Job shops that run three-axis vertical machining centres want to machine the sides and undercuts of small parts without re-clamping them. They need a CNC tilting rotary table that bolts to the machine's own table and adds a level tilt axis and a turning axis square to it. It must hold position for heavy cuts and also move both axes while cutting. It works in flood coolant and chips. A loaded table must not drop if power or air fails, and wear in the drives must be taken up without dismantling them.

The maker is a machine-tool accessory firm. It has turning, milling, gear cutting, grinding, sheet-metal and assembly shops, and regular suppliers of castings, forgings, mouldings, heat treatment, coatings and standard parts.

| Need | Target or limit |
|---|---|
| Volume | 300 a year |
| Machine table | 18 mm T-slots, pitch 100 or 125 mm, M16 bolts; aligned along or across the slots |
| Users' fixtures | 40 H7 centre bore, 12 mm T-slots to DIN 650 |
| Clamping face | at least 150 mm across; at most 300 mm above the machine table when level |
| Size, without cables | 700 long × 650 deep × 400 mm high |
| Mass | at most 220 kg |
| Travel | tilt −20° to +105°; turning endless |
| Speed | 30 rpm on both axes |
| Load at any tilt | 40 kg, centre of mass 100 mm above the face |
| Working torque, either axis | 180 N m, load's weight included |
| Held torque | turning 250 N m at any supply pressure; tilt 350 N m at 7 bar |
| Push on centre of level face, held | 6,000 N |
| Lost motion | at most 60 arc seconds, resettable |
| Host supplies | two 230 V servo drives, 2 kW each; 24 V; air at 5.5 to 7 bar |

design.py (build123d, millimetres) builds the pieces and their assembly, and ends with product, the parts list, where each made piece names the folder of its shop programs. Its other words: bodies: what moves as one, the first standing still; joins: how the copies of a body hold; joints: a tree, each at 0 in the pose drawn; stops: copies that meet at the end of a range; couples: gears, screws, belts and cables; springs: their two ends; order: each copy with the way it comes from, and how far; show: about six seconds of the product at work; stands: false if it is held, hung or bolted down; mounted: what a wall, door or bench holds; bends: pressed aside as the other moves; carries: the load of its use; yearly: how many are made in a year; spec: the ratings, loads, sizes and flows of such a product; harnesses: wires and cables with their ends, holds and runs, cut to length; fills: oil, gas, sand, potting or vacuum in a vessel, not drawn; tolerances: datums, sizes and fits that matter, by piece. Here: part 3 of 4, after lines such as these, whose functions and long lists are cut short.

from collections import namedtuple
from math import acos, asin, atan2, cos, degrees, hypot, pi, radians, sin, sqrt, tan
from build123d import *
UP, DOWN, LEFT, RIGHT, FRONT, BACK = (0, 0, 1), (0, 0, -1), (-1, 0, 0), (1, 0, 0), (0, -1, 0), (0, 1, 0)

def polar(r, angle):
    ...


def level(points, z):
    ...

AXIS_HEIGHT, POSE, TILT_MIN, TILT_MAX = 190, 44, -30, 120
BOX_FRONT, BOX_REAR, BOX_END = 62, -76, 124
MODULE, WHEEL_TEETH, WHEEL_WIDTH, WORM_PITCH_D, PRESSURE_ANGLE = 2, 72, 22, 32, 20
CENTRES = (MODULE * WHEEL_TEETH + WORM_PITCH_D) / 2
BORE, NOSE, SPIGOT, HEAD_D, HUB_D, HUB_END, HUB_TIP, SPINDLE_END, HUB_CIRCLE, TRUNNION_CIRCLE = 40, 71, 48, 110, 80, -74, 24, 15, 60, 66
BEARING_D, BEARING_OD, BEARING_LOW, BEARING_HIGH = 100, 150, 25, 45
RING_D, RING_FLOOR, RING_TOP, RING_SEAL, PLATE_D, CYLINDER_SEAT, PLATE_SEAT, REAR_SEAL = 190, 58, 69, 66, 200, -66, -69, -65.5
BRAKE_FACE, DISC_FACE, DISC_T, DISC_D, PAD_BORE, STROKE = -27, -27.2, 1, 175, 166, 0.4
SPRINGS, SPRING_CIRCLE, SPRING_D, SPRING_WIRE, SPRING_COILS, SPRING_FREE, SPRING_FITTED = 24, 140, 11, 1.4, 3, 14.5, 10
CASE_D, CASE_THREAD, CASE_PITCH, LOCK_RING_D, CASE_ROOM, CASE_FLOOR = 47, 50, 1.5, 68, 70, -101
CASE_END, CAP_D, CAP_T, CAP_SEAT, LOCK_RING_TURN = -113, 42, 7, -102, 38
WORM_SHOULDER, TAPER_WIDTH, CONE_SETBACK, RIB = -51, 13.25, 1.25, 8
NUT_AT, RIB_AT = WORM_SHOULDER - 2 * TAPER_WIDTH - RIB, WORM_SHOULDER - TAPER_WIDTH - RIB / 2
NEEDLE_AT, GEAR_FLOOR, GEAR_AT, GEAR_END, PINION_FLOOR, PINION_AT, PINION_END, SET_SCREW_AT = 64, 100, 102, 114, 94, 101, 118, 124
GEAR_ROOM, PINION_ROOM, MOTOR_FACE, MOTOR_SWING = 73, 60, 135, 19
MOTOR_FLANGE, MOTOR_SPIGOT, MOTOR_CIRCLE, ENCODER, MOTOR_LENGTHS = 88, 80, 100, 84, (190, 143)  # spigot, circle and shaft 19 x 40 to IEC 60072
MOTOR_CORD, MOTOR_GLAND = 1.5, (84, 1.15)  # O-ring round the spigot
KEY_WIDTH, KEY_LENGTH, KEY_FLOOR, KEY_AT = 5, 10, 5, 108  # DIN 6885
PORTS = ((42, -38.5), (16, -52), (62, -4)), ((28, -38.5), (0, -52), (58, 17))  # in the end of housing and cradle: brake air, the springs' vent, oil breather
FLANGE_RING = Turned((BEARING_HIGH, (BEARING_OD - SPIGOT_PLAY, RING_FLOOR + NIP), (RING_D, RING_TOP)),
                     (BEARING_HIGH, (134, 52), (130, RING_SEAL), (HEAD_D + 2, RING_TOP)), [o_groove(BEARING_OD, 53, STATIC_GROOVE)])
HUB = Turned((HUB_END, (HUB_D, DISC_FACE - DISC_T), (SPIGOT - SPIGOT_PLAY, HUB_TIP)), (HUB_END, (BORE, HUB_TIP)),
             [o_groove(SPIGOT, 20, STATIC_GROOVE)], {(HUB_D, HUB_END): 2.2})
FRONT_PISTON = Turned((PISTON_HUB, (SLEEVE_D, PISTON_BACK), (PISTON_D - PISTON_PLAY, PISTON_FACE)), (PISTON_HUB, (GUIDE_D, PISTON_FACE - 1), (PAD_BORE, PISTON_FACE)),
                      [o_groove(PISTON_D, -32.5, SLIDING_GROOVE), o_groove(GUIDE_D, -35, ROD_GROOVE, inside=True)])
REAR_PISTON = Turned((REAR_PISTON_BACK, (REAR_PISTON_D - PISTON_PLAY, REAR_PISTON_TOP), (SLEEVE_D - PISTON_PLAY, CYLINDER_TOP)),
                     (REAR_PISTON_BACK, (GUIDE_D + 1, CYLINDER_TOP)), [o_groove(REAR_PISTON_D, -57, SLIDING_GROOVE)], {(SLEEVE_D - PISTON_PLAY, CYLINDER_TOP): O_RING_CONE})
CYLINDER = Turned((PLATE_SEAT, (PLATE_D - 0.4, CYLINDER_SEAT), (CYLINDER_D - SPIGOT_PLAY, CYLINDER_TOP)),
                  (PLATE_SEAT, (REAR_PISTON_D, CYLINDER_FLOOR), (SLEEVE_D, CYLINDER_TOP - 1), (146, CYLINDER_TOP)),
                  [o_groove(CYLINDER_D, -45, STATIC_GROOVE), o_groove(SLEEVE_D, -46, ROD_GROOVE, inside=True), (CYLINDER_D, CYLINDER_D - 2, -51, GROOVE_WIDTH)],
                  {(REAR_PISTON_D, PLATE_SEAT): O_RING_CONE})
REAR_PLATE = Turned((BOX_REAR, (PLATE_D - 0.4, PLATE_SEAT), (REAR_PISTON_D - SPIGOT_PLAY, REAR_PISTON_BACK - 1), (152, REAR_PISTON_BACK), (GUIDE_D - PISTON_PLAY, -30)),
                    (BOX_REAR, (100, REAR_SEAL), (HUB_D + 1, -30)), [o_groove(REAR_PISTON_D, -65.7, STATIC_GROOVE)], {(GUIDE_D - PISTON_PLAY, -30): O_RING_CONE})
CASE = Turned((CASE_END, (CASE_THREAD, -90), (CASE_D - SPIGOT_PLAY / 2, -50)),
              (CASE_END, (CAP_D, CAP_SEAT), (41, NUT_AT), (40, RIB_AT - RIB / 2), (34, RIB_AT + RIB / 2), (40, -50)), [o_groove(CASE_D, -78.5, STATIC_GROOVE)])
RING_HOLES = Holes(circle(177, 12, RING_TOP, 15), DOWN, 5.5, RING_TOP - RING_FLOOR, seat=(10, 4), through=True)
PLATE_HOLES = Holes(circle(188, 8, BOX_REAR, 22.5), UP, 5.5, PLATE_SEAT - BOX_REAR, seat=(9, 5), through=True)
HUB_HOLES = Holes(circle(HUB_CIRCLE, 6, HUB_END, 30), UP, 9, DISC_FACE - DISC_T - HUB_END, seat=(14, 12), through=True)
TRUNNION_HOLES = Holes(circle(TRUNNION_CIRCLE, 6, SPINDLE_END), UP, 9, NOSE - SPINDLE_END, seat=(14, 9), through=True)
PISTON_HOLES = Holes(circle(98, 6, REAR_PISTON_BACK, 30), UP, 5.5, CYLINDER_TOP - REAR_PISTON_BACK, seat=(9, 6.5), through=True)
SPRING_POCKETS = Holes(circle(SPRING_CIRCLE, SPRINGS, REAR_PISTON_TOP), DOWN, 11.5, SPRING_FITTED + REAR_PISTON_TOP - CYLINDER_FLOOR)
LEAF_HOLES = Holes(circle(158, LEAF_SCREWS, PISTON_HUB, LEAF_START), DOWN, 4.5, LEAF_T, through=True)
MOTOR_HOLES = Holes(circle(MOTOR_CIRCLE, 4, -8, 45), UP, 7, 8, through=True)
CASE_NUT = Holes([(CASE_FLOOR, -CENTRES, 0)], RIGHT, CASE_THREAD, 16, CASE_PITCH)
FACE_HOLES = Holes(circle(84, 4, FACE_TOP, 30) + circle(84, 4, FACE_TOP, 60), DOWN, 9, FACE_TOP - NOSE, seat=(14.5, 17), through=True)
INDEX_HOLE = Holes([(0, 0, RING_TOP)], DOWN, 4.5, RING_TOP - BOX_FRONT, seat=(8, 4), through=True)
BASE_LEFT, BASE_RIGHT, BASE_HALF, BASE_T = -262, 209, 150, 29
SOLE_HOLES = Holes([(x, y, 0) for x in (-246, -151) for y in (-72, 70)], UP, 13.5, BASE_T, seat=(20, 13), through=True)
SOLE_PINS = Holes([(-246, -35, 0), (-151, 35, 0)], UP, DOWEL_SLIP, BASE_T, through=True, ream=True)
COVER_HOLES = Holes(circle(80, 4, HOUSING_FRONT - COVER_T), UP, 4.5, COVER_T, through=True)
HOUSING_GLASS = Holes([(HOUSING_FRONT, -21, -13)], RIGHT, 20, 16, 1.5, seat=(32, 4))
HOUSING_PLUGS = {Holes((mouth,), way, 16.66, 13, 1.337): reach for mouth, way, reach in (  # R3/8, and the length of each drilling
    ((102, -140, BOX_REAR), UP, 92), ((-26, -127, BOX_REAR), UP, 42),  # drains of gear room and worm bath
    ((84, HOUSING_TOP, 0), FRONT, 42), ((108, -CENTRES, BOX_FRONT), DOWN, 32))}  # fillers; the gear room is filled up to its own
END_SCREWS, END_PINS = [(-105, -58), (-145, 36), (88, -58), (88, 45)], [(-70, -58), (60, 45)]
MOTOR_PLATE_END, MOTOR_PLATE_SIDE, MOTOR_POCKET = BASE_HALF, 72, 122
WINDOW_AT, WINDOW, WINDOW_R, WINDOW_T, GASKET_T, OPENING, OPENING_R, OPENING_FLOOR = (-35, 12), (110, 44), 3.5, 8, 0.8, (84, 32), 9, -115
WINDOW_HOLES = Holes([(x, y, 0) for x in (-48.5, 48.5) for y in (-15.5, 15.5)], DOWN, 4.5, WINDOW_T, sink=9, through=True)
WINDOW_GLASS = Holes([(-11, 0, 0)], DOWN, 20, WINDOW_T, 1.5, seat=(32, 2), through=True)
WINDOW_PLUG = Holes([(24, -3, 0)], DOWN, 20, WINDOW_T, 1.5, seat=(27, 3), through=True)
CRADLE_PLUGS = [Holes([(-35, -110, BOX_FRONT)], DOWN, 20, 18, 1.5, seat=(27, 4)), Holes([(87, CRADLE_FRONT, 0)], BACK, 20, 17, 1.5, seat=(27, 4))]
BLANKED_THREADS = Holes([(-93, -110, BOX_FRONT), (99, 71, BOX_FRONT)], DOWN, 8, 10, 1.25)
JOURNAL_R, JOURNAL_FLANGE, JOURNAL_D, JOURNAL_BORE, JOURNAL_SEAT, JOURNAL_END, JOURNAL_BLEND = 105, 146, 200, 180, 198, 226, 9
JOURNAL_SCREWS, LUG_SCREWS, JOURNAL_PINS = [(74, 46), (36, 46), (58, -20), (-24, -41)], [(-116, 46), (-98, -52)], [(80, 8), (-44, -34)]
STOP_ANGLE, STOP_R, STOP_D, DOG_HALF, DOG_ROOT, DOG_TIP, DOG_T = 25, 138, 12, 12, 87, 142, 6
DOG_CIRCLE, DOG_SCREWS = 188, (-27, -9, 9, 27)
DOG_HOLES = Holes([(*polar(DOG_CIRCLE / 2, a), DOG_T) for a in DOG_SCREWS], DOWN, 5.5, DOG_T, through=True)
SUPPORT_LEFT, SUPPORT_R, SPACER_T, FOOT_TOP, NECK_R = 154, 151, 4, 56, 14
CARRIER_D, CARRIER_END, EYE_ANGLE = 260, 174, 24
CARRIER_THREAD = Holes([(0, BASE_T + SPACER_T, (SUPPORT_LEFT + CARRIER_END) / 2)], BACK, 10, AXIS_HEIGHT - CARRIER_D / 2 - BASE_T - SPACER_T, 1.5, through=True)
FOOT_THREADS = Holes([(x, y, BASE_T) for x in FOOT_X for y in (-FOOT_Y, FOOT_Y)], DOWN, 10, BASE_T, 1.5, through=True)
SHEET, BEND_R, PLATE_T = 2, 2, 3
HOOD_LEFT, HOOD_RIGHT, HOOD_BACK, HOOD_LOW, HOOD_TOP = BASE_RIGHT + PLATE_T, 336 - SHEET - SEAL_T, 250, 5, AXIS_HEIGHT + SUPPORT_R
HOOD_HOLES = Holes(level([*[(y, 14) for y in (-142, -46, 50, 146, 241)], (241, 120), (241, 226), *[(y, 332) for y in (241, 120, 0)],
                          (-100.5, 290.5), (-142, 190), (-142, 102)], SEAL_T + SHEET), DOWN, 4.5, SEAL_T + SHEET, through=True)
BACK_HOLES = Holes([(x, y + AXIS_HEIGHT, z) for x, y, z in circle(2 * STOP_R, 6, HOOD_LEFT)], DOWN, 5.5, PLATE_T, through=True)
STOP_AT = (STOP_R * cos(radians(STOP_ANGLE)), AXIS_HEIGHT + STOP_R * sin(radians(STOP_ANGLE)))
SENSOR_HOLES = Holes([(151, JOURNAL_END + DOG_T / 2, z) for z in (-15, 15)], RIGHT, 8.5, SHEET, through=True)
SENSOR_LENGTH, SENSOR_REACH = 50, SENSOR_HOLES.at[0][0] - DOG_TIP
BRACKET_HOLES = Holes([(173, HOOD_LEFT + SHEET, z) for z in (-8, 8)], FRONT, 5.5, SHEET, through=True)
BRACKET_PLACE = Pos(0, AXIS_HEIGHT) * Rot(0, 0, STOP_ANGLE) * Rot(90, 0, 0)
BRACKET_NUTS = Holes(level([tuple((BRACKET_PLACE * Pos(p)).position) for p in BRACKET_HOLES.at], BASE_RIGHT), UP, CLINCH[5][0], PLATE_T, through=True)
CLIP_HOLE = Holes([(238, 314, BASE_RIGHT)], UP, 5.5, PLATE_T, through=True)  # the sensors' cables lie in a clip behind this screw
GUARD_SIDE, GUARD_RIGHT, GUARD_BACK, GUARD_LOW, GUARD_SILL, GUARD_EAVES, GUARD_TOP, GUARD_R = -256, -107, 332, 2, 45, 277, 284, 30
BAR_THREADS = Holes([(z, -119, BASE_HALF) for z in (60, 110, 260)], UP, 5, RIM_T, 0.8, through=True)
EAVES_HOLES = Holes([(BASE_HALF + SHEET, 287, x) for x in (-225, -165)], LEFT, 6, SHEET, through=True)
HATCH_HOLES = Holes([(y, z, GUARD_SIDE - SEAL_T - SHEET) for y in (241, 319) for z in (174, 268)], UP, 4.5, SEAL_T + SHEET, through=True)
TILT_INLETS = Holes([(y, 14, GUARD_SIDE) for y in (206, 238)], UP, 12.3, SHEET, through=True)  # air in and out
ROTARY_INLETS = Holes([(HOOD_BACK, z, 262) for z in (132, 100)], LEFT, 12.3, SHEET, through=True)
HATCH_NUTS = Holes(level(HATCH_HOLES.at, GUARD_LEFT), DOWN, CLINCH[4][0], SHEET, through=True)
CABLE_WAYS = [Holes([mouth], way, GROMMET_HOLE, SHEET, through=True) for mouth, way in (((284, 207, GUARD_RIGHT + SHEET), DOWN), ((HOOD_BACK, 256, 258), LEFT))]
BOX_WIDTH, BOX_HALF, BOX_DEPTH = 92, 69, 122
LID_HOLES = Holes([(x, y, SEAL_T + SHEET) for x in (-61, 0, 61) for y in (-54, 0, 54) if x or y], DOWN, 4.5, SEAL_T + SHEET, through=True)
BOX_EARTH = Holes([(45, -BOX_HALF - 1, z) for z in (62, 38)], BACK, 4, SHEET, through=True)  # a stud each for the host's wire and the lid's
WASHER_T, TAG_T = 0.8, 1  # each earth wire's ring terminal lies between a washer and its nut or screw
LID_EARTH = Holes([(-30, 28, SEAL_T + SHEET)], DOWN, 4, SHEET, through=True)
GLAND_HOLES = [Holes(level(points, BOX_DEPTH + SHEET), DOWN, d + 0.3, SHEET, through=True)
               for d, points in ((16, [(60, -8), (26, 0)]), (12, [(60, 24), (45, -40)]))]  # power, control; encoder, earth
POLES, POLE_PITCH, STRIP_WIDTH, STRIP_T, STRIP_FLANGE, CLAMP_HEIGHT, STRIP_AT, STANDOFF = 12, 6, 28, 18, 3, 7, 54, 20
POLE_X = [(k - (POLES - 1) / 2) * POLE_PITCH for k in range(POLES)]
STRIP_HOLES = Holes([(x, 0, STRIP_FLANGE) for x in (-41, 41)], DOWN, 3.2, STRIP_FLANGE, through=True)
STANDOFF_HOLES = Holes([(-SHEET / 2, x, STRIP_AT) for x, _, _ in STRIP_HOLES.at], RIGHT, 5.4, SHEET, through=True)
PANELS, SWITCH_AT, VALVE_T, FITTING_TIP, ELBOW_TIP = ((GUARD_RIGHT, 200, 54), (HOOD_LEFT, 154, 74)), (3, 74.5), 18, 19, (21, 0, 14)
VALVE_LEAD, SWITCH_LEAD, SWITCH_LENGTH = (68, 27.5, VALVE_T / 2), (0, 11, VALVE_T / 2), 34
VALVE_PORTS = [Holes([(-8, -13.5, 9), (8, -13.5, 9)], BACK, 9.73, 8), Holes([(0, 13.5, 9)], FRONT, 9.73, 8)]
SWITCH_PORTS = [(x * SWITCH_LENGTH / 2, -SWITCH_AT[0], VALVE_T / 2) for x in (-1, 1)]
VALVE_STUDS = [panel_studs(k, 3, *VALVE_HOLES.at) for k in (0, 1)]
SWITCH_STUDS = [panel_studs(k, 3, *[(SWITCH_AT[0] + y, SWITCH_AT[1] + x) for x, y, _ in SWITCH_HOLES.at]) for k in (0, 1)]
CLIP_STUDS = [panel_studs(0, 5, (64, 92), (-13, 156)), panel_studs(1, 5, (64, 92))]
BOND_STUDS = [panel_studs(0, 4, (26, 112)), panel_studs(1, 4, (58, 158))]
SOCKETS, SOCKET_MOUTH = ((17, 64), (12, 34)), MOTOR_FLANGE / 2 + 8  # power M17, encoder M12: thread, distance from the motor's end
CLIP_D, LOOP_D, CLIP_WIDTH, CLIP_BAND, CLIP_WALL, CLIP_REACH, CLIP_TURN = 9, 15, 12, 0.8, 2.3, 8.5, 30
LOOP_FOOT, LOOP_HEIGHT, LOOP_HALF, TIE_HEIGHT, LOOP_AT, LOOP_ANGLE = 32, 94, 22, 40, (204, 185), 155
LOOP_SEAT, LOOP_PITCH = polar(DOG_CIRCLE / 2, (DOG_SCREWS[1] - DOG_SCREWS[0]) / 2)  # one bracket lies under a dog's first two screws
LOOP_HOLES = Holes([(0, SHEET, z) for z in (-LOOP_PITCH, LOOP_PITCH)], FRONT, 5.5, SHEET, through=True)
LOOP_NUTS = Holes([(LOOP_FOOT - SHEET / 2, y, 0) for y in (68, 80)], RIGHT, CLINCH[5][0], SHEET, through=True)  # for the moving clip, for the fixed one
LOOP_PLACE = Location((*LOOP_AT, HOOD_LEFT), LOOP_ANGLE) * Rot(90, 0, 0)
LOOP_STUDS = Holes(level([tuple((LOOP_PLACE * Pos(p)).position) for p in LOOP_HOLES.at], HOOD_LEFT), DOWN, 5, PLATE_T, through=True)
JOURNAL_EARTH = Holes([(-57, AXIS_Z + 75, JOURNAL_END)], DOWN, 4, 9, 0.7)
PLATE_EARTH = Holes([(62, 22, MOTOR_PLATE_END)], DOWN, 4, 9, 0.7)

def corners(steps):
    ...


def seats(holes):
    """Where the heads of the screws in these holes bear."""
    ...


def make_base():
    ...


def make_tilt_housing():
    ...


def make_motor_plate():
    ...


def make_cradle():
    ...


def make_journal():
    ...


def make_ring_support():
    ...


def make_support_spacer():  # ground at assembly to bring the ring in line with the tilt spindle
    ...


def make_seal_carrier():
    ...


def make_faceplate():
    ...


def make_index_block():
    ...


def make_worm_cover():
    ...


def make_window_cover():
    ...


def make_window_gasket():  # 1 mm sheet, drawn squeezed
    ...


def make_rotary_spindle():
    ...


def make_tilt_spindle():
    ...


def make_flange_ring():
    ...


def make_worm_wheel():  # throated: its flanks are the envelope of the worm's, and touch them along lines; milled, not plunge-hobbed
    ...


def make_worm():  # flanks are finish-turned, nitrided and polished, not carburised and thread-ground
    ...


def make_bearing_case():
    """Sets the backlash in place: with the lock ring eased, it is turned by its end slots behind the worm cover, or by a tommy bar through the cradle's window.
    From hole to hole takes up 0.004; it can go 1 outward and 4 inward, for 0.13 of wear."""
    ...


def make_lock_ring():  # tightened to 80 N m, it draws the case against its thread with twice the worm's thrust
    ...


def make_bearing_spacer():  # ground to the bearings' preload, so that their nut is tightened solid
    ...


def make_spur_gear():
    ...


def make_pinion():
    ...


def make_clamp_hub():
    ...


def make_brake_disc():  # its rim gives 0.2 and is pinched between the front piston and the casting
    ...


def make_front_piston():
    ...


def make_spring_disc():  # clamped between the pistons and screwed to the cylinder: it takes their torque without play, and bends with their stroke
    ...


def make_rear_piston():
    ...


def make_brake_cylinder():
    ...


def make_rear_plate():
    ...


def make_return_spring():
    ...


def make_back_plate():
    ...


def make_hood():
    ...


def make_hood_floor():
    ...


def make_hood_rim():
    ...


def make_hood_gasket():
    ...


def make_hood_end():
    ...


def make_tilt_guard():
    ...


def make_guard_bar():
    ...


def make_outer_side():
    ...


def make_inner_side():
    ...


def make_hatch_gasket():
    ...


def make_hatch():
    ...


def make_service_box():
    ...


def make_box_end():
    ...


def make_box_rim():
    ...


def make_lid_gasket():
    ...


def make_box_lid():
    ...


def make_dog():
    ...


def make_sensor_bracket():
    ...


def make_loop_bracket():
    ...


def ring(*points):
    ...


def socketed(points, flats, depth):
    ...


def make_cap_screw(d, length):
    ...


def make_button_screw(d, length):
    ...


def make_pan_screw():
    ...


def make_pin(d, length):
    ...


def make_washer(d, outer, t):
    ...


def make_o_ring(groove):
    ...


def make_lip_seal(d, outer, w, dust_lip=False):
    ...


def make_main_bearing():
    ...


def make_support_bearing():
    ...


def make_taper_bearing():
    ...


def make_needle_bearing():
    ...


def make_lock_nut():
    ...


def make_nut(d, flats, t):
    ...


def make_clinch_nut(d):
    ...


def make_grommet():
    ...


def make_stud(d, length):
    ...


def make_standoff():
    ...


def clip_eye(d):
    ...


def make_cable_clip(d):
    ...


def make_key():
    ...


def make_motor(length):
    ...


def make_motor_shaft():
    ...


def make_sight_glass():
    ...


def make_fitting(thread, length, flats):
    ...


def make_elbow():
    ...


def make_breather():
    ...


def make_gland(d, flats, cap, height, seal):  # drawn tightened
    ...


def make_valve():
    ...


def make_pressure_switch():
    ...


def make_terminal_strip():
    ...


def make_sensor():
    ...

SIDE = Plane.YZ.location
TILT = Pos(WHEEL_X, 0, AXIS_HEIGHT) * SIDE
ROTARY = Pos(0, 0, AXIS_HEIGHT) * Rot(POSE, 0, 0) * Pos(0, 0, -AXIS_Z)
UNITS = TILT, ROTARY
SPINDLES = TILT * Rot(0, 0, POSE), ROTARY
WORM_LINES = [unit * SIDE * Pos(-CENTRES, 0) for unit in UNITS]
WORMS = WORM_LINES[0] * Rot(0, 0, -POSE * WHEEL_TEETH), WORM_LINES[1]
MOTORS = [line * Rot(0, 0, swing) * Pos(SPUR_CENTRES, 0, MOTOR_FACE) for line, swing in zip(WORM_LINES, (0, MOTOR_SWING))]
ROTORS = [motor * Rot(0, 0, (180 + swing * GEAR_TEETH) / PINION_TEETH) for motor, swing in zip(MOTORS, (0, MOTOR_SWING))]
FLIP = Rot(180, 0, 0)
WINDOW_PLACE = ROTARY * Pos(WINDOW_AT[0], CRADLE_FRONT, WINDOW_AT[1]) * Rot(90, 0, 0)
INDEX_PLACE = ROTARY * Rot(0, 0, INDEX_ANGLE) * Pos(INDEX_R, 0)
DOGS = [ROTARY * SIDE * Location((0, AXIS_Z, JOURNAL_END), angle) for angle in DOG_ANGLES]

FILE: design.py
SENSORS = [SIDE * BRACKET_PLACE * seat for seat in seats(SENSOR_HOLES)]
HOOD_COVER = SIDE * Pos(0, 0, HOOD_RIGHT)
BOXES = Pos(GUARD_RIGHT + SHEET, GUARD_BACK - BOX_WIDTH - 1, 207) * SIDE, Plane((HOOD_LEFT + 1, HOOD_BACK, 256), RIGHT, BACK).location
LIDS = [box * Pos(BOX_WIDTH, 0, BOX_DEPTH / 2) * SIDE for box in BOXES]
VALVES = Pos(PANELS[0]) * Pos(-VALVE_T, 0) * SIDE, Pos(PANELS[1]) * SIDE
ELBOWS = [valve * Plane(port, inward, FRONT).location for valve, inward in zip(VALVES, (DOWN, UP)) for port in VALVE_PORTS[0].at]
OUTLETS, SWITCHES = ([valve * place for valve in VALVES] for place in (seats(VALVE_PORTS[1])[0], Location(SWITCH_AT, -90)))
STRIPS = [box * Plane((STANDOFF - SHEET / 2, 0, STRIP_AT), upward, RIGHT).location for box, upward in zip(BOXES, (BACK, FRONT))]  # pole 1 is the lowest
CLIPS = [*[SIDE * Plane(p, LEFT, -Vector(holes.way)).location for holes in CLIP_STUDS for p in holes.at], SIDE * Pos(0, 0, PLATE_T) * Location(CLIP_HOLE.at[0], CLIP_TURN)]
LOOP_BRACKETS = DOGS[0] * Rot(0, 0, sum(DOG_SCREWS[:2]) / 2) * Pos(LOOP_SEAT, 0, DOG_T) * Rot(90, 0, 0), SIDE * LOOP_PLACE
LOOP_CLIPS = [bracket * Plane((LOOP_FOOT, y, z), FRONT, side).offset(SHEET / 2).location for bracket, (_, y, z), side in zip(LOOP_BRACKETS, LOOP_NUTS.at, (LEFT, RIGHT))]
INLETS = [SIDE * seat for holes in (TILT_INLETS, ROTARY_INLETS) for seat in seats(holes)]
GLANDS, SMALL_GLANDS = ([box * seat for box in BOXES for seat in seats(holes)] for holes in GLAND_HOLES)
EARTHS = [*[box * Plane(p, leaving, BOX_EARTH.way).offset(SHEET).location for p, leaving in zip(BOX_EARTH.at, (UP, RIGHT)) for box in BOXES],  # each wire leaves along x
          *[lid * Plane(LID_EARTH.at[0], RIGHT, DOWN).offset(SHEET).location for lid in LIDS],
          *[SIDE * Plane(stud.at[0], (*polar(1, angle), 0), -Vector(stud.way)).location for stud, angle in zip(BOND_STUDS, (135, 200))]]
FRAME_EARTHS = [unit * SIDE * Location(hole.at[0], angle) for unit, hole, angle in zip(UNITS, (PLATE_EARTH, JOURNAL_EARTH), (-90, 15))]
GLASSES = TILT * seats(HOUSING_GLASS)[0], WINDOW_PLACE * seats(WINDOW_GLASS)[0]
BRAKE_PORTS, BREATHERS = ([unit * SIDE * Pos(*ports[k], BOX_END) for unit, ports in zip(UNITS, PORTS)] for k in (0, 2))
TAPERS = Pos(0, 0, WORM_SHOULDER - TAPER_WIDTH), Pos(0, 0, NUT_AT + TAPER_WIDTH) * FLIP
O_RINGS = {"Flange O-ring": FLANGE_RING.grooves[0], "Piston O-ring": FRONT_PISTON.grooves[0], "Guide O-ring": FRONT_PISTON.grooves[1],
           "Rear piston O-ring": REAR_PISTON.grooves[0], "Cylinder O-ring": CYLINDER.grooves[0], "Sleeve O-ring": CYLINDER.grooves[1],
           "Plate O-ring": REAR_PLATE.grooves[0], "Case O-ring": CASE.grooves[0], "Hub O-ring": HUB.grooves[0]}


def each(places, piece, z=0):
    return [place * Pos(0, 0, z) * piece for place in places]


def filled(places, holes, piece):
    return [place * seat * piece for place in places for seat in seats(holes)]


def studs(length, *patterns):
    return [stud for holes in patterns for stud in filled([SIDE], holes, Pos(0, 0, -holes.depth) * make_stud(holes.d, length))]


if __name__ == "__main__":
    main_outer, main_inner = make_main_bearing()
    support_outer, support_inner = make_support_bearing()
    taper_outer, taper_inner = make_taper_bearing()
    needle_cup, needles = make_needle_bearing()
    glass_body, glass_window = make_sight_glass()
    dowel, m8_screw, m5_button, m4_button = make_pin(8, 16), make_cap_screw(8, 25), make_button_screw(5, 12), make_button_screw(4, 8)
    oil_plug = socketed(corners((-10, (20, 0), (25, 4))), 10, 7.5)
    taper_plug = socketed(corners((-10, (16.66, 0))), 8, 5)
    fitting, m3_nut, m5_nut = make_fitting(9.73, 6, 13), make_nut(3, 5.5, 2.4), make_nut(5, 8, 4.7) + make_washer(5, 7.5, 6.2)
    assembly = Compound(children=[
        make_base(),  # Base-1
        TILT * make_tilt_housing(),  # Tilt housing-1
        *each(seats(SOLE_HOLES), make_cap_screw(12, 35)),  # Housing screw
        *each(map(Pos, SOLE_PINS.at), dowel, BASE_T - 8),  # Housing dowel
        TILT * SIDE * make_motor_plate(),  # Motor plate-1
        *each([TILT * SIDE * Pos(*p) for p in END_SCREWS], m8_screw, MOTOR_FACE),  # Motor plate screw
        *each([TILT * SIDE * Pos(*p) for p in END_PINS] + [ROTARY * SIDE * Pos(*p) for p in JOURNAL_PINS], dowel, BOX_END - 8),  # End dowel
        ROTARY * make_cradle(),  # Cradle-1
        ROTARY * SIDE * make_journal(),  # Journal-1
        *each([ROTARY * SIDE * Pos(*p) for p in JOURNAL_SCREWS + LUG_SCREWS], m8_screw, MOTOR_FACE),  # Journal screw
        SIDE * make_ring_support(),  # Ring support-1
        Pos(0, 0, BASE_T) * make_support_spacer(),  # Support spacer-1
        *each(map(Pos, level(FOOT_THREADS.at, FOOT_TOP)), make_washer(10.5, 20, 2)),  # Foot washer
        *each(map(Pos, level(FOOT_THREADS.at, FOOT_TOP)), make_cap_screw(10, 40), 2),  # Foot screw
        SIDE * Pos(0, AXIS_HEIGHT) * make_seal_carrier(),  # Seal carrier-1
        SIDE * seats(CARRIER_THREAD)[0] * Pos(0, 0, 12 - CARRIER_THREAD.depth) * socketed(corners((-12, (10, 0))), 5, 4.7),  # Carrier set screw-1
        SIDE * Pos(0, AXIS_HEIGHT, SUPPORT_LEFT + 3) * make_lip_seal(JOURNAL_D, 230, 15, dust_lip=True),  # Journal seal-1
        SIDE * Pos(0, AXIS_HEIGHT, CARRIER_END) * support_outer,  # Support bearing outer ring-1
        SIDE * Pos(0, AXIS_HEIGHT, CARRIER_END) * support_inner,  # Support bearing inner ring-1
        ROTARY * make_faceplate(),  # Faceplate-1
        *filled([ROTARY], FACE_HOLES, m8_screw),  # Faceplate screw
        INDEX_PLACE * make_index_block(),  # Index block-1
        *filled([INDEX_PLACE], INDEX_HOLE, make_cap_screw(4, 10)),  # Index screw
        SPINDLES[0] * make_tilt_spindle(),  # Tilt spindle-1
        *filled(SPINDLES[:1], TRUNNION_HOLES, make_cap_screw(8, 60)),  # Trunnion screw
        ROTARY * make_rotary_spindle(),  # Rotary spindle-1
        *each(UNITS, main_outer, BEARING_LOW),  # Main bearing outer ring
        *each(UNITS, main_inner, BEARING_LOW),  # Main bearing inner ring
        *each(UNITS, make_flange_ring()),  # Flange ring
        *each(UNITS, make_o_ring(O_RINGS["Flange O-ring"])),  # Flange O-ring
        *each(UNITS, FLIP * make_lip_seal(HEAD_D, 130, 12, dust_lip=True), RING_SEAL),  # Front seal
        *filled(UNITS, RING_HOLES, make_cap_screw(5, 16)),  # Flange screw, thread lock
        *each(SPINDLES, make_worm_wheel()),  # Worm wheel
        *each(SPINDLES, make_brake_disc(), DISC_FACE - DISC_T),  # Brake disc
        *each(SPINDLES, make_clamp_hub()),  # Clamp hub
        *each(SPINDLES, make_o_ring(O_RINGS["Hub O-ring"])),  # Hub O-ring
        *filled(SPINDLES, HUB_HOLES, make_cap_screw(8, 90)),  # Hub screw
        *each(UNITS, make_front_piston()),  # Front piston
        *each(UNITS, make_o_ring(O_RINGS["Piston O-ring"])),  # Piston O-ring
        *each(UNITS, make_o_ring(O_RINGS["Guide O-ring"])),  # Guide O-ring
        *each(UNITS, make_rear_piston()),  # Rear piston
        *each(UNITS, make_o_ring(O_RINGS["Rear piston O-ring"])),  # Rear piston O-ring
        *filled(UNITS, PISTON_HOLES, make_cap_screw(5, 20)),  # Piston screw
        *each(UNITS, make_brake_cylinder()),  # Brake cylinder
        *each(UNITS, make_o_ring(O_RINGS["Cylinder O-ring"])),  # Cylinder O-ring
        *each(UNITS, make_o_ring(O_RINGS["Sleeve O-ring"])),  # Sleeve O-ring
        *each(UNITS, make_spring_disc()),  # Spring disc
        *filled(UNITS, LEAF_HOLES, make_button_screw(4, 5)),  # Disc screw, thread lock
        *filled(UNITS, SPRING_POCKETS, Pos(0, 0, -SPRING_POCKETS.depth) * make_return_spring()),  # Return spring
        *each(UNITS, make_rear_plate()),  # Rear plate
        *each(UNITS, make_o_ring(O_RINGS["Plate O-ring"])),  # Plate O-ring
        *each(UNITS, make_lip_seal(HUB_D, 100, 10), REAR_SEAL - 10),  # Rear seal
        *filled(UNITS, PLATE_HOLES, make_cap_screw(5, 16)),  # Rear plate screw
        *each(WORMS, make_worm()),  # Worm
        *each(WORM_LINES, make_bearing_case()),  # Bearing case
        *each(WORM_LINES, make_o_ring(O_RINGS["Case O-ring"])),  # Case O-ring
        *each(WORM_LINES, ring((0, 0), (CAP_D / 2, 0, 1), (CAP_D / 2, CAP_T), (CAP_D / 2 - 2, CAP_T), (CAP_D / 2 - 2, 2), (0, 2)), CAP_SEAT - CAP_T),  # End cap
        *each(WORM_LINES, Rot(0, 0, LOCK_RING_TURN) * make_lock_ring()),  # Lock ring
        *each(WORMS, make_bearing_spacer()),  # Bearing spacer
        *[line * taper * taper_outer for line in WORM_LINES for taper in TAPERS],  # Worm bearing outer ring
        *[line * taper * taper_inner for line in WORM_LINES for taper in TAPERS],  # Worm bearing inner ring
        *each(WORMS, FLIP * make_lock_nut(), NUT_AT),  # Lock nut
        *each(WORM_LINES, needle_cup, NEEDLE_AT),  # Needle bearing cup
        *each(WORM_LINES, needles, NEEDLE_AT),  # Needle bearing needles
        *each(WORM_LINES, FLIP * make_lip_seal(20, 35, 7, dust_lip=True), GEAR_FLOOR - 1),  # Worm seal
        *each(WORMS, Pos(KEY_FLOOR, 0) * Rot(0, 90, 0) * make_key(), KEY_AT),  # Key
        *each(WORMS, make_spur_gear()),  # Spur gear
        *each(WORMS, make_washer(6.4, 25, 1.5), GEAR_END),  # Gear washer
        *each(WORMS, make_button_screw(6, 12), GEAR_END + 1.5),  # Gear screw, thread lock
        *each(ROTORS, make_pinion(), -MOTOR_FACE),  # Pinion
        *each(ROTORS, Pos(17.9, 0) * Rot(0, 90, 0) * socketed(corners((-6, (5, 0))), 2.5, 2.5), SET_SCREW_AT - MOTOR_FACE),  # Pinion set screw
        MOTORS[0] * FLIP * make_motor(MOTOR_LENGTHS[0]),  # Tilt motor-1
        ROTORS[0] * FLIP * make_motor_shaft(),  # Tilt motor shaft-1
        MOTORS[1] * FLIP * make_motor(MOTOR_LENGTHS[1]),  # Rotary motor-1
        ROTORS[1] * FLIP * make_motor_shaft(),  # Rotary motor shaft-1
        *filled([motor * FLIP for motor in MOTORS], MOTOR_HOLES, make_cap_screw(6, 16)),  # Motor screw
        *each(MOTORS, Torus((MOTOR_SPIGOT + MOTOR_CORD) / 2, MOTOR_CORD / 2), -MOTOR_GLAND[1] / 2),  # Motor O-ring
        *each(BREATHERS, make_breather()),  # Breather
        WORM_LINES[0] * make_worm_cover(),  # Worm cover-1
        *filled(WORM_LINES[:1], COVER_HOLES, make_pan_screw()),  # Cover screw
        WINDOW_PLACE * make_window_cover(),  # Window cover-1
        WINDOW_PLACE * Pos(0, 0, -WINDOW_T) * make_window_gasket(),  # Window gasket-1
        *filled([WINDOW_PLACE], WINDOW_HOLES, socketed([(2, -14), (2, -2.48), (4.48, 0)], 2.5, 1.8)),  # Window screw
        *each(GLASSES, glass_body),  # Sight glass
        *each(GLASSES, glass_window),  # Sight glass window
        *each([ROTARY * seats(port)[0] for port in CRADLE_PLUGS] + [WINDOW_PLACE * seats(WINDOW_PLUG)[0]], oil_plug),  # Oil plug

        *[TILT * seat * taper_plug for ports in HOUSING_PLUGS for seat in seats(ports)],  # Taper plug
        *filled([ROTARY], BLANKED_THREADS, socketed(corners((-8, (8, 0))), 4, 3)),  # Blanking screw
        SIDE * make_back_plate(),  # Back plate-1
        *filled([SIDE], BACK_HOLES, m5_button),  # Back plate screw
        *filled([SIDE], BRACKET_NUTS, make_clinch_nut(5)),  # Bracket nut
        SIDE * Pos(*STOP_AT, BASE_RIGHT - 27) * make_pin(STOP_D, 50),  # Stop pin-1
        *each(DOGS, make_dog()),  # Dog
        *each(LOOP_BRACKETS, make_loop_bracket()),  # Loop bracket
        *filled(LOOP_BRACKETS[:1], LOOP_HOLES, make_cap_screw(5, 16)),  # Dog screw
        *filled(DOGS, DOG_HOLES, make_cap_screw(5, 16))[2:],  # Dog screw
        *studs(12, LOOP_STUDS),  # Loop stud
        *filled(LOOP_BRACKETS[1:], LOOP_HOLES, m5_nut),  # Loop nut
        *each(LOOP_CLIPS, make_cable_clip(LOOP_D)),  # Loop clip
        *each(LOOP_CLIPS, make_button_screw(5, 8), CLIP_BAND),  # Loop clip screw
        *each(LOOP_CLIPS, FLIP * make_clinch_nut(5), -SHEET),  # Loop clip nut
        SIDE * BRACKET_PLACE * make_sensor_bracket(),  # Sensor bracket-1
        *filled([SIDE * BRACKET_PLACE], BRACKET_HOLES, make_button_screw(5, 8)),  # Bracket screw
        *each(SENSORS, make_sensor(), SENSOR_REACH),  # Limit sensor
        *each([sensor * Pos(0, 0, z) for z in (0, -SHEET - 4) for sensor in SENSORS], make_nut(8, 13, 4)),  # Sensor nut
        *filled([SIDE], CLIP_HOLE, m5_button),  # Clip screw
        *studs(12, *CLIP_STUDS),  # Clip stud
        *each(CLIPS, make_cable_clip(CLIP_D)),  # Cable clip
        *each(CLIPS, m5_nut, CLIP_BAND),  # Clip nut
        SIDE * make_hood(),  # Hood-1
        make_hood_floor(),  # Hood floor-1
        HOOD_COVER * make_hood_rim(),  # Hood rim-1
        HOOD_COVER * make_hood_gasket(),  # Hood gasket-1
        HOOD_COVER * make_hood_end(),  # Hood end-1
        *filled([HOOD_COVER], HOOD_HOLES, m4_button),  # Hood screw
        SIDE * make_tilt_guard(),  # Tilt guard-1
        SIDE * make_outer_side(),  # Outer side-1
        SIDE * make_inner_side(),  # Inner side-1
        Plane.ZX.location * make_guard_bar(),  # Guard bar-1
        *filled([SIDE], EAVES_HOLES, m5_button),  # Guard screw, thread lock
        *each([Plane.ZX.location * seat for seat in seats(BAR_THREADS)], make_cap_screw(5, 35), MOTOR_PLATE_END - BOX_END),  # Bar screw
        SIDE * make_hatch_gasket(),  # Hatch gasket-1
        SIDE * make_hatch(),  # Hatch-1
        *filled([SIDE], HATCH_HOLES, m4_button),  # Hatch screw
        *filled([SIDE], HATCH_NUTS, make_clinch_nut(4)),  # Hatch nut
        *[SIDE * seats(opening)[0] * make_grommet() for opening in CABLE_WAYS],  # Grommet
        *each(BOXES, make_service_box()),  # Service box
        *each(BOXES, make_box_end()),  # Box end
        *each(LIDS, make_box_rim()),  # Box rim
        *each(LIDS, make_lid_gasket()),  # Lid gasket
        *each(LIDS, make_box_lid()),  # Box lid
        *filled(LIDS, LID_HOLES, m4_button),  # Lid screw
        *each(EARTHS[:6], make_stud(4, 12), -SHEET),  # Earth stud
        *studs(12, *BOND_STUDS),  # Earth stud
        *each(EARTHS + FRAME_EARTHS, make_washer(4.3, 9, WASHER_T)),  # Earth washer
        *each(EARTHS, make_nut(4, 7, 3.2) + make_washer(4, 6.6, 5), WASHER_T + TAG_T),  # Earth nut
        *each(FRAME_EARTHS, m4_button, WASHER_T + TAG_T),  # Earth screw
        *each(VALVES, make_valve()),  # Brake valve
        *studs(25, *VALVE_STUDS),  # Valve stud
        *each([SIDE * seat for holes in VALVE_STUDS for seat in seats(holes)], m3_nut, VALVE_T),  # Valve nut
        *each(OUTLETS, fitting),  # Valve fitting
        *each(ELBOWS, make_elbow()),  # Valve elbow
        *each(BRAKE_PORTS, fitting),  # Brake fitting
        *each(SWITCHES, make_pressure_switch()),  # Pressure switch
        *studs(25, *SWITCH_STUDS),  # Switch stud
        *each([SIDE * seat for holes in SWITCH_STUDS for seat in seats(holes)], m3_nut, VALVE_T),  # Switch nut
        *each(STRIPS, make_terminal_strip()),  # Terminal strip
        *filled(STRIPS, STRIP_HOLES, make_cap_screw(3, 8)),  # Strip screw
        *filled(BOXES, STANDOFF_HOLES, FLIP * make_standoff()),  # Strip standoff
        *each(INLETS, make_fitting(12, 12, 14)),  # Air bulkhead
        *each(INLETS, make_nut(12, 15, 2.5), -SHEET - 2.5),  # Bulkhead nut
        *each(GLANDS, make_gland(16, 19, 21.2, 25, 9)),  # Cable gland
        *each(GLANDS, make_nut(16, 19, 2.8), -SHEET - 2.8),  # Gland nut
        *each(SMALL_GLANDS, make_gland(12, 15, 16.8, 22, 5.5)),  # Small gland
        *each(SMALL_GLANDS, make_nut(12, 15, 2.8), -SHEET - 2.8),  # Small gland nut
    ])


def at(place, *point):
    return list((place * Pos(*point)).position)


def way(place, direction=UP):
    return list((place * Pos(direction)).position - place.position)


def copies(name, count, axis=0):
    return [f"{name}-{axis * count + k + 1}" for k in range(count)]


def of(axis, *names):
    return [f"{name}-{axis + 1}" for name in names]


def put(names, direction, travel):
    return {"put": names, "from": list(direction), "travel": travel}


def along(names, *path):
    return {"put": names, "path": path}


def group(name, first, steps, direction, travel, **how):
    return [{"group": name, "steps": [{"put": first}, *steps]}, put(["@" + name], direction, travel) | how]


def made(material, finish, *names):
    return {name: {"folder": name.lower().replace(" ", "_"), "material": material, "finish": finish, **TRAITS.get(name, {})} for name in names}


def bought(name, material, finish, grams, *threads):
    return {"bought": name, "material": material, "finish": finish, "grams": grams, "threads": list(threads)}


def thread(male, d, pitch, start, end):
    return {"male": male, "d": d, "pitch": pitch, "from": [0, 0, start], "to": [0, 0, end]}


AXES = "tilt", "rotary"
TRAITS = {"Spring disc": {"flexible": True},
          "Bearing case": {"threads": [thread(True, CASE_THREAD, CASE_PITCH, CASE_END, CASE.outside[1][1])]},
          "Lock ring": {"threads": [thread(False, CASE_THREAD, CASE_PITCH, CASE_END, CASE_FLOOR)]},
          **{name: {"threads": [{"male": False, "d": CASE_THREAD, "pitch": CASE_PITCH, "from": CASE_NUT.at[0], "to": [CASE_FLOOR + CASE_NUT.depth, -CENTRES, 0]}]}
             for name in ("Tilt housing", "Cradle")}}


def spindle_steps(k):
    out, rear = way(UNITS[k]), way(UNITS[k], DOWN)
    return [put(of(k, "Main bearing outer ring", "Main bearing inner ring"), out, 60), put([f"{AXES[k].title()} spindle-1"], out, 65),
            *group(f"{AXES[k]} flange", of(k, "Flange ring"), [put(of(k, "Front seal", "Flange O-ring"), rear, 35)], out, 45),
            put(copies("Flange screw, thread lock", 12, k), out, 25)]


def drive_steps(k):
    out, rear, motor, far = (way(UNITS[k], d) for d in (UP, DOWN, RIGHT, LEFT))
    tapers = list(zip(copies("Worm bearing outer ring", 2, k), copies("Worm bearing inner ring", 2, k)))
    return [
        put(of(k, "Worm wheel"), rear, 110),
        *group(f"{AXES[k]} hub", of(k, "Clamp hub"), [put(of(k, "Brake disc"), out, 60), put(of(k, "Hub O-ring"), out, 10)], rear, 110), put(copies("Hub screw", 6, k), rear, 110),
        *group(f"{AXES[k]} brake", of(k, "Rear piston"), [
            put(of(k, "Rear piston O-ring"), rear, 15), put(copies("Return spring", SPRINGS, k), out, 25),
            *group(f"{AXES[k]} cylinder", of(k, "Brake cylinder"), [
                put(of(k, "Cylinder O-ring", "Sleeve O-ring"), out, 15), put(of(k, "Spring disc"), out, 10), put(copies("Disc screw, thread lock", 8, k), out, 10)], out, 40),
            *group(f"{AXES[k]} piston", of(k, "Front piston"), [put(of(k, "Piston O-ring", "Guide O-ring"), rear, 15)], out, 20),
            put(copies("Piston screw", 6, k), rear, 40)], rear, 65),
        *group(f"{AXES[k]} plate", of(k, "Rear plate"), [put(of(k, "Plate O-ring"), out, 50), put(of(k, "Rear seal"), rear, 15)], rear, 60),
        put(copies("Rear plate screw", 8, k), rear, 30),
        put(of(k, "Needle bearing cup", "Needle bearing needles"), motor, 70), put(of(k, "Worm seal"), motor, 40),
        *group(f"{AXES[k]} worm set", of(k, "Bearing case"), [
            put(tapers[0], motor, 20), put(of(k, "Case O-ring"), motor, 45), put(of(k, "Worm"), motor, 55), put(of(k, "Bearing spacer"), far, 55),
            put(tapers[1], far, 55), put(of(k, "Lock nut"), far, 40), put(of(k, "End cap"), far, 15)],
            far, 240, lead=pi * MODULE, at=at(WORM_LINES[k], 0, 0, 0)),
        put(of(k, "Lock ring"), far, 20), put(of(k, "Key"), way(WORMS[k], RIGHT), 6),
        *[put(of(k, name), motor, 30) for name in ("Spur gear", "Gear washer", "Gear screw, thread lock")],
        put(copies("End dowel", 2, k) + of(k, "Brake fitting", "Breather"), motor, 20)]


def motor_steps(k):
    name, back = f"{AXES[k].title()} motor", way(MOTORS[k])
    return [*group(f"{AXES[k]} servo", [f"{name}-1", f"{name} shaft-1"], [
        put(of(k, "Pinion", "Motor O-ring"), way(MOTORS[k], DOWN), 45), put(of(k, "Pinion set screw"), way(ROTORS[k], RIGHT), 45)], back, 140),
        put(copies("Motor screw", 4, k), back, 210)]


def earth_steps(k, *way_out):
    return [along(of(k, name), way(EARTHS[k], (0, 0, 20)), *way_out) for name in ("Earth washer", "Earth nut")]


def box_studs(k):
    return of(k, "Earth stud") + of(k + 2, "Earth stud")


def wall_studs(k):
    return copies("Valve stud", 2, k) + copies("Switch stud", 2, k) + of(k + 6, "Earth stud") + (copies("Clip stud", 2), ["Clip stud-3", *copies("Loop stud", 2)])[k]


def box_steps(k):
    out = way(BOXES[k])
    return group(f"{AXES[k]} box", of(k, "Service box"), [
        put(box_studs(k), way(BOXES[k], FRONT), 15), put(copies("Strip standoff", 2, k), way(BOXES[k], LEFT), 25),
        put(of(k, "Box end"), out, 10), put(of(k, "Box rim"), way(LIDS[k]), 10)], out, 10)


def bench_steps(k, *more):
    """Guard and hood are fitted out, piped and wired before they go onto the table."""
    wall, lid = (((-30, 0, 0), (0, 0, 35), (0, -200, 0)), ((30, 0, 0), (0, -20, 0), (120, 0, 0)))[k], way(LIDS[k], (0, 0, 100))
    return [along(of(k, "Grommet"), way(BOXES[k], (0, 0, 30)), lid), put(copies("Cable gland", 2, k) + copies("Small gland", 2, k), way(BOXES[k]), 20),
            along(copies("Gland nut", 2, k) + copies("Small gland nut", 2, k), way(BOXES[k], (0, 0, -30)), lid),
            along(of(k, "Terminal strip"), lid), along(copies("Strip screw", 2, k), lid), *earth_steps(k, lid),
            {"group": f"{AXES[k]} valve", "steps": [{"put": of(k, "Brake valve")}, put(of(k, "Valve fitting"), UP, 15), put(copies("Valve elbow", 2, k), DOWN, 15)]},
            along([f"@{AXES[k]} valve", *of(k, "Pressure switch")], *wall),  # together, with the short tube between them
            along(copies("Valve nut", 2, k) + copies("Switch nut", 2, k), *wall),
            *[along([name], *wall) for name in of(2 * k, "Cable clip", "Clip nut") + of(k + 6, "Earth washer") + [*more]]]


def lid_steps(k):
    out = way(LIDS[k])
    return [*earth_steps(k + 2, way(LIDS[k], (0, 0, 100))), put(of(k, "Lid gasket"), out, 10),
            *group(f"{AXES[k]} lid", of(k, "Box lid"), [put(of(k + 4, "Earth stud"), out, 15), *earth_steps(k + 4)], out, 40),
            put(copies("Lid screw", 8, k), out, 15)]


# Wiring. Drives, the 24 V supply and its 2 A fuse are in the host machine's cabinet, to which the open ends go on
COLOURS = "white", "brown", "green", "yellow", "grey", "pink", "blue", "red", "black", "violet", "grey-pink", "red-blue"  # DIN 47100
MOTOR_CORES = [("U", "1", "brown", 7), ("V", "2", "black", 7), ("W", "3", "grey", 7), ("PE", "PE", "green-yellow", 0)]  # net, pin, colour, amps
HOLDING_CORES = [("HOLD+", "4", "red 0.5 mm2", 0.6), ("HOLD-", "5", "white 0.5 mm2", 0.6)]  # the tilt motor's own brake
ENCODER_CORES = [(net, str(k + 1), COLOURS[k], 0.15 if k < 2 else 0.02)
                 for k, net in enumerate(("GND", "+5V", "CLOCK+", "CLOCK-", "DATA+", "DATA-", "THERMAL+", "THERMAL-"))]
LEAD_CORES = {"valve": [("CLAMP", "1", "brown", 0.13), ("0V", "2", "blue", 0.13)],  # switch and sensors to IEC 60947-5-2
              "switch": [("+24V", "1", "brown", 0.05), ("RELEASED", "2", "white", 0.01), ("0V", "3", "blue", 0.03), ("CLAMPED", "4", "black", 0.01)],
              **{f"limit{side}": [("+24V", "1", "brown", 0.02), ("0V", "3", "blue", 0.01), (f"LIMIT{side}", "4", "black", 0.01)] for side in "-+"}}
TERMINALS = {str(k + 1): core for k, core in enumerate((unit, *core) for unit, cores in LEAD_CORES.items() for core in cores)}  # one core to a clamp
EARTH_WIRES = ("main earth", "host earth", 6), ("box earth", "lid earth", 2.5), ("wall earth", "casting earth", 2.5)  # mm2
TUBES = ("air in", "port P"), ("port R", "air out"), ("port A", "switch in"), ("switch out", "brake")
PLUG_TURNS, SENSOR_TURNS = (5, 116), (-90, -45)  # of the angled plugs on their sockets
GLAND_SEAL, TAILS = 16, (Pos(40, 0, 79) * Rot(0, 60, 0), Pos(0, 0, 60))  # the host's cables are drawn this far beyond the glands' seals
OUTWAYS = [{name: (gland, place * Pos(0, 0, GLAND_SEAL)) for name, gland, place in zip(
    ("power", "control", "encoder", "earth"), copies("Cable gland", 2, k) + copies("Small gland", 2, k), GLANDS[2 * k:2 * k + 2] + SMALL_GLANDS[2 * k:])} for k in (0, 1)]
LOOP_WAY = [at(SIDE * Pos(8, 208), *polar(104, angle), 312) for angle in range(130, 300, 16)]  # round the tilt axis, behind the rotary motor


def end(on, by, place, point, out, **more):
    return {"on": on, "by": by, "at": at(place, *point), "out": way(place, out), **more}


def terminals(k, side, first, last):
    pins = {str(pole): at(STRIPS[k], POLE_X[pole - 1], side * STRIP_WIDTH / 2, CLAMP_HEIGHT) for pole in range(first, last + 1)}
    middle = (POLE_X[first - 1] + POLE_X[last - 1]) / 2, side * STRIP_WIDTH / 2, CLAMP_HEIGHT
    return end(*of(k, "Terminal strip"), "ferrule", STRIPS[k], middle, (0, side, 0), row=UP, pins=pins)


def ends(k):
    late = {} if k else {"after": "Earth washer-9"}  # joined while the guard stands a hand's width off the motor plate
    return {
        **{name: end(f"{AXES[k].title()} motor-1", plug, MOTORS[k], (SOCKET_MOUTH, 0, MOTOR_LENGTHS[k] - from_end), RIGHT,
                     exit=way(MOTORS[k], (0, *polar(1, PLUG_TURNS[k]))), fitted_in_place=True)  # the cable is threaded through its gland first
           for name, plug, (_, from_end) in zip(("power", "encoder"), ("M17 7", "M12 8"), SOCKETS)},
        **{f"host {name}": {"by": "open", "at": at(seal * TAILS[k], 0, 0, 0), "out": way(seal * TAILS[k], DOWN)} for name, (_, seal) in OUTWAYS[k].items()},
        "valve": end(*of(k, "Brake valve"), "lead", VALVES[k], VALVE_LEAD, RIGHT),
        "switch": end(*of(k, "Pressure switch"), "lead", SWITCHES[k], SWITCH_LEAD, BACK),
        **{f"limit{side}": end(on, "M8 3", place, (0, 0, SENSOR_REACH - SENSOR_LENGTH), DOWN, exit=way(SIDE * BRACKET_PLACE, (0, *polar(1, turn))), keyed="marker sleeves")
           for side, on, place, turn in zip("-+", copies("Limit sensor", 2), SENSORS, SENSOR_TURNS)},
        "brake terminals": terminals(k, 2 * k - 1, 1, 6), "limit terminals": terminals(k, 2 * k - 1, 7, POLES), "control terminals": terminals(k, 1 - 2 * k, 1, POLES),
        **{f"{name} earth": end(on, "ring M4", place, (0, 0, WASHER_T), RIGHT, row=way(place))
           for name, on, place in zip(("main", "box", "lid", "wall"), copies("Earth stud", 8)[k::2], EARTHS[k::2])},
        "casting earth": end(*of(k + 8, "Earth washer"), "ring M4", FRAME_EARTHS[k], (0, 0, WASHER_T), RIGHT, row=way(FRAME_EARTHS[k]), **late),
        **{name: end(on, "fitting", place, (0, 0, -12), DOWN) for name, on, place in zip(("air in", "air out"), copies("Air bulkhead", 2, k), INLETS[2 * k:])},
        **{name: end(on, "fitting", place, ELBOW_TIP, RIGHT) for name, on, place in zip(("port P", "port R"), copies("Valve elbow", 2, k), ELBOWS[2 * k:])},
        "port A": end(*of(k, "Valve fitting"), "fitting", OUTLETS[k], (0, 0, FITTING_TIP), UP),
        **{name: end(*of(k, "Pressure switch"), "fitting", SWITCHES[k], port, out) for name, port, out in zip(("switch out", "switch in"), SWITCH_PORTS, (LEFT, RIGHT))},
        "brake": end(*of(k, "Brake fitting"), "fitting", BRAKE_PORTS[k], (0, 0, FITTING_TIP), UP, **late)}


def clipped(clip, place, d):
    x, z = clip_eye(d)
    return {"by": clip, "at": at(place, x, 0, z), "along": way(place, BACK)}


def holds(k):
    return {
        **{f"{name} gland": {"by": gland, "at": at(seal, 0, 0, 0), "along": way(seal)} for name, (gland, seal) in OUTWAYS[k].items()},
        **{f"{name} clip": clipped(clip, place, CLIP_D) for name, clip, place in zip(("lower", "upper"), copies("Cable clip", 2, k), CLIPS[2 * k:])},
        **{f"{name} clip": clipped(clip, place, LOOP_D) for name, clip, place in zip(("moving", "fixed"), copies("Loop clip", 2), LOOP_CLIPS)},
        **{f"{name} tie": {"tie": bracket, "at": at(place, LOOP_FOOT, TIE_HEIGHT, side * (LOOP_HALF + 2)), "along": RIGHT}
           for name, bracket, place, side in zip(("moving", "fixed"), copies("Loop bracket", 2), LOOP_BRACKETS, (-1, 1))},
        "fork": {"at": (258, 46, 236), "along": (1, 0.45, 0.45)} if k else {"at": (-175, 218, 250), "along": LEFT}}


def cable(kind, start, finish, cores, **more):
    return {"kind": kind, "from": start, "to": finish, "cores": [[net, pin, pin, colour, amps] for net, pin, colour, amps in cores], **more}


def lead(kind, unit, finish):
    return {"kind": kind, "from": unit, "to": finish, "cores": [[net, pin, pole, colour, amps] for pole, (name, net, pin, colour, amps) in TERMINALS.items() if name == unit]}


def cables(k):
    control = [(net, pole, colour, amps) if k or "limit" not in unit else (f"SPARE{pole}", pole, colour, 0)
               for (pole, (unit, net, _, _, amps)), colour in zip(TERMINALS.items(), COLOURS)]
    return [cable("4x1 screened robot cable, PUR, 600 V", "power", "host power", MOTOR_CORES, d=7.5) if k else
            cable("4x1 + 2x0.5 screened servo cable, PUR, 600 V", "power", "host power", MOTOR_CORES + HOLDING_CORES, d=8.8),
            cable("4x2x0.14 screened robot cable, PUR, twisted pairs", "encoder", "host encoder", ENCODER_CORES, d=6),
            cable("12x0.34 cable, PUR", "control terminals", "host control", control),
            lead("2x0.34 cable, PUR", "valve", "brake terminals"), lead("4x0.25 cable, PUR", "switch", "brake terminals"),
            *[lead("3x0.25 cable, PUR", f"limit{side}", "limit terminals") for side in "-+"],
            *[{"kind": "blue PU hose 6x4", "d": 6, "from": a, "to": b} for a, b in TUBES]]


def covered(cover, *via):
    return {"via": via, "cover": cover}


def harness(k, name, after, *runs):
    """It takes the ends and holds that its runs name, and the cables, tubes and wires that start there."""
    named = [stop for run in runs for stop in (run["via"] if isinstance(run, dict) else run)]
    return {"name": f"{AXES[k].title()} {name}", "after": after, "runs": runs,
            **{key: {stop: value for stop, value in stops.items() if stop in named} for key, stops in (("ends", ends(k)), ("holds", holds(k)))},
            "cables": [c for c in cables(k) if c["from"] in named],
            "wires": [["PE", f"{a}.1", f"{b}.1", f"{mm2} mm2 green-yellow flex"] for a, b, mm2 in EARTH_WIRES if a in named]}


def common_harnesses(k, tail):
    return [harness(k, "valve tube", f"Pressure switch-{k + 1}", ["port A", 25, "switch in"]),
            harness(k, "control cable", f"Strip screw-{2 * k + 2}", ["control terminals", 67, "control gland", tail, "host control"]),
            harness(k, "main earth", f"Earth washer-{k + 1}", ["main earth", 75, "earth gland", tail, "host earth"]),
            harness(k, "lid earth", f"Earth washer-{k + 3}", ["box earth", 150, at(BOXES[k], 80, 8, 62), "lid earth"])]


HARNESSES = [
    *common_harnesses(0, 94),
    harness(0, "air supply", "Valve nut-2", ["air in", 112, "port P"]),
    harness(0, "exhaust", "Valve nut-2", ["port R", 116, "air out"]),
    harness(0, "brake leads", "Switch nut-2", ["valve", 80, "lower clip"], ["switch", 95, (-116, 254, 110), "lower clip"], covered("ties", "lower clip", 81, "brake terminals")),
    harness(0, "housing link", "Earth washer-7", ["switch out", 65, "upper clip"], ["wall earth", 43, "upper clip"], covered("ties", "upper clip", 92, "fork"),
            ["fork", 118, (-220, 208, 240), "brake"], ["fork", 100, (-200, 190, 250), "casting earth"]),
    harness(0, "motor cable", "Bar screw-3", ["power", 225, "power gland", 94, "host power"]),
    harness(0, "encoder cable", "Bar screw-3", ["encoder", 220, "encoder gland", 94, "host encoder"]),
    *common_harnesses(1, 60),
    harness(1, "air supply", "Valve nut-4", ["air in", 150, "port P"]),
    harness(1, "exhaust", "Valve nut-4", ["port R", 120, "air out"]),
    harness(1, "brake leads", "Switch nut-4", ["valve", 80, "lower clip"], ["switch", 95, (221, 208, 130), "lower clip"], covered("ties", "lower clip", 122, "brake terminals")),
    harness(1, "limit leads", "Sensor nut-2", ["limit-", 80, "upper clip"], ["limit+", 105, (240, 195, 318), "upper clip"], covered("ties", "upper clip", 89, "limit terminals")),
    harness(1, "cradle loop", "Earth washer-10",
            ["power", 40, "fork"], ["brake", 148, "fork"], covered("ties", "fork", 131, (284, 52, 253), (303, 45, 278), (314, 24, 298), "moving clip"),
            ["encoder", 148, "moving clip"], ["casting earth", 135, "moving tie", 100, (286, -4, 301), (301, 18, 302), "moving clip"],
            covered("braid", "moving clip", 485, *LOOP_WAY, "fixed clip"),
            ["fixed clip", 256, "power gland", 60, "host power"], ["fixed clip", 252, "encoder gland", 60, "host encoder"],
            ["fixed clip", 150, "switch out"], ["fixed clip", 70, "fixed tie", 47, "wall earth"])]


def fit(d, z, size, centre=(0, 0), **more):
    return {"at": [centre[0], centre[1] + d / 2, z], "size": size, **more}


def face(r, z, band):
    return {"at": [0, r, z], "place": band}


def glands(grooves):
    return [fit(root, z, "h8" if root < mouth else "H8") for mouth, root, z, _ in grooves]


def dowelled(points):
    return [{"at": p, "size": "H7", "position": 0.03} for p in points]
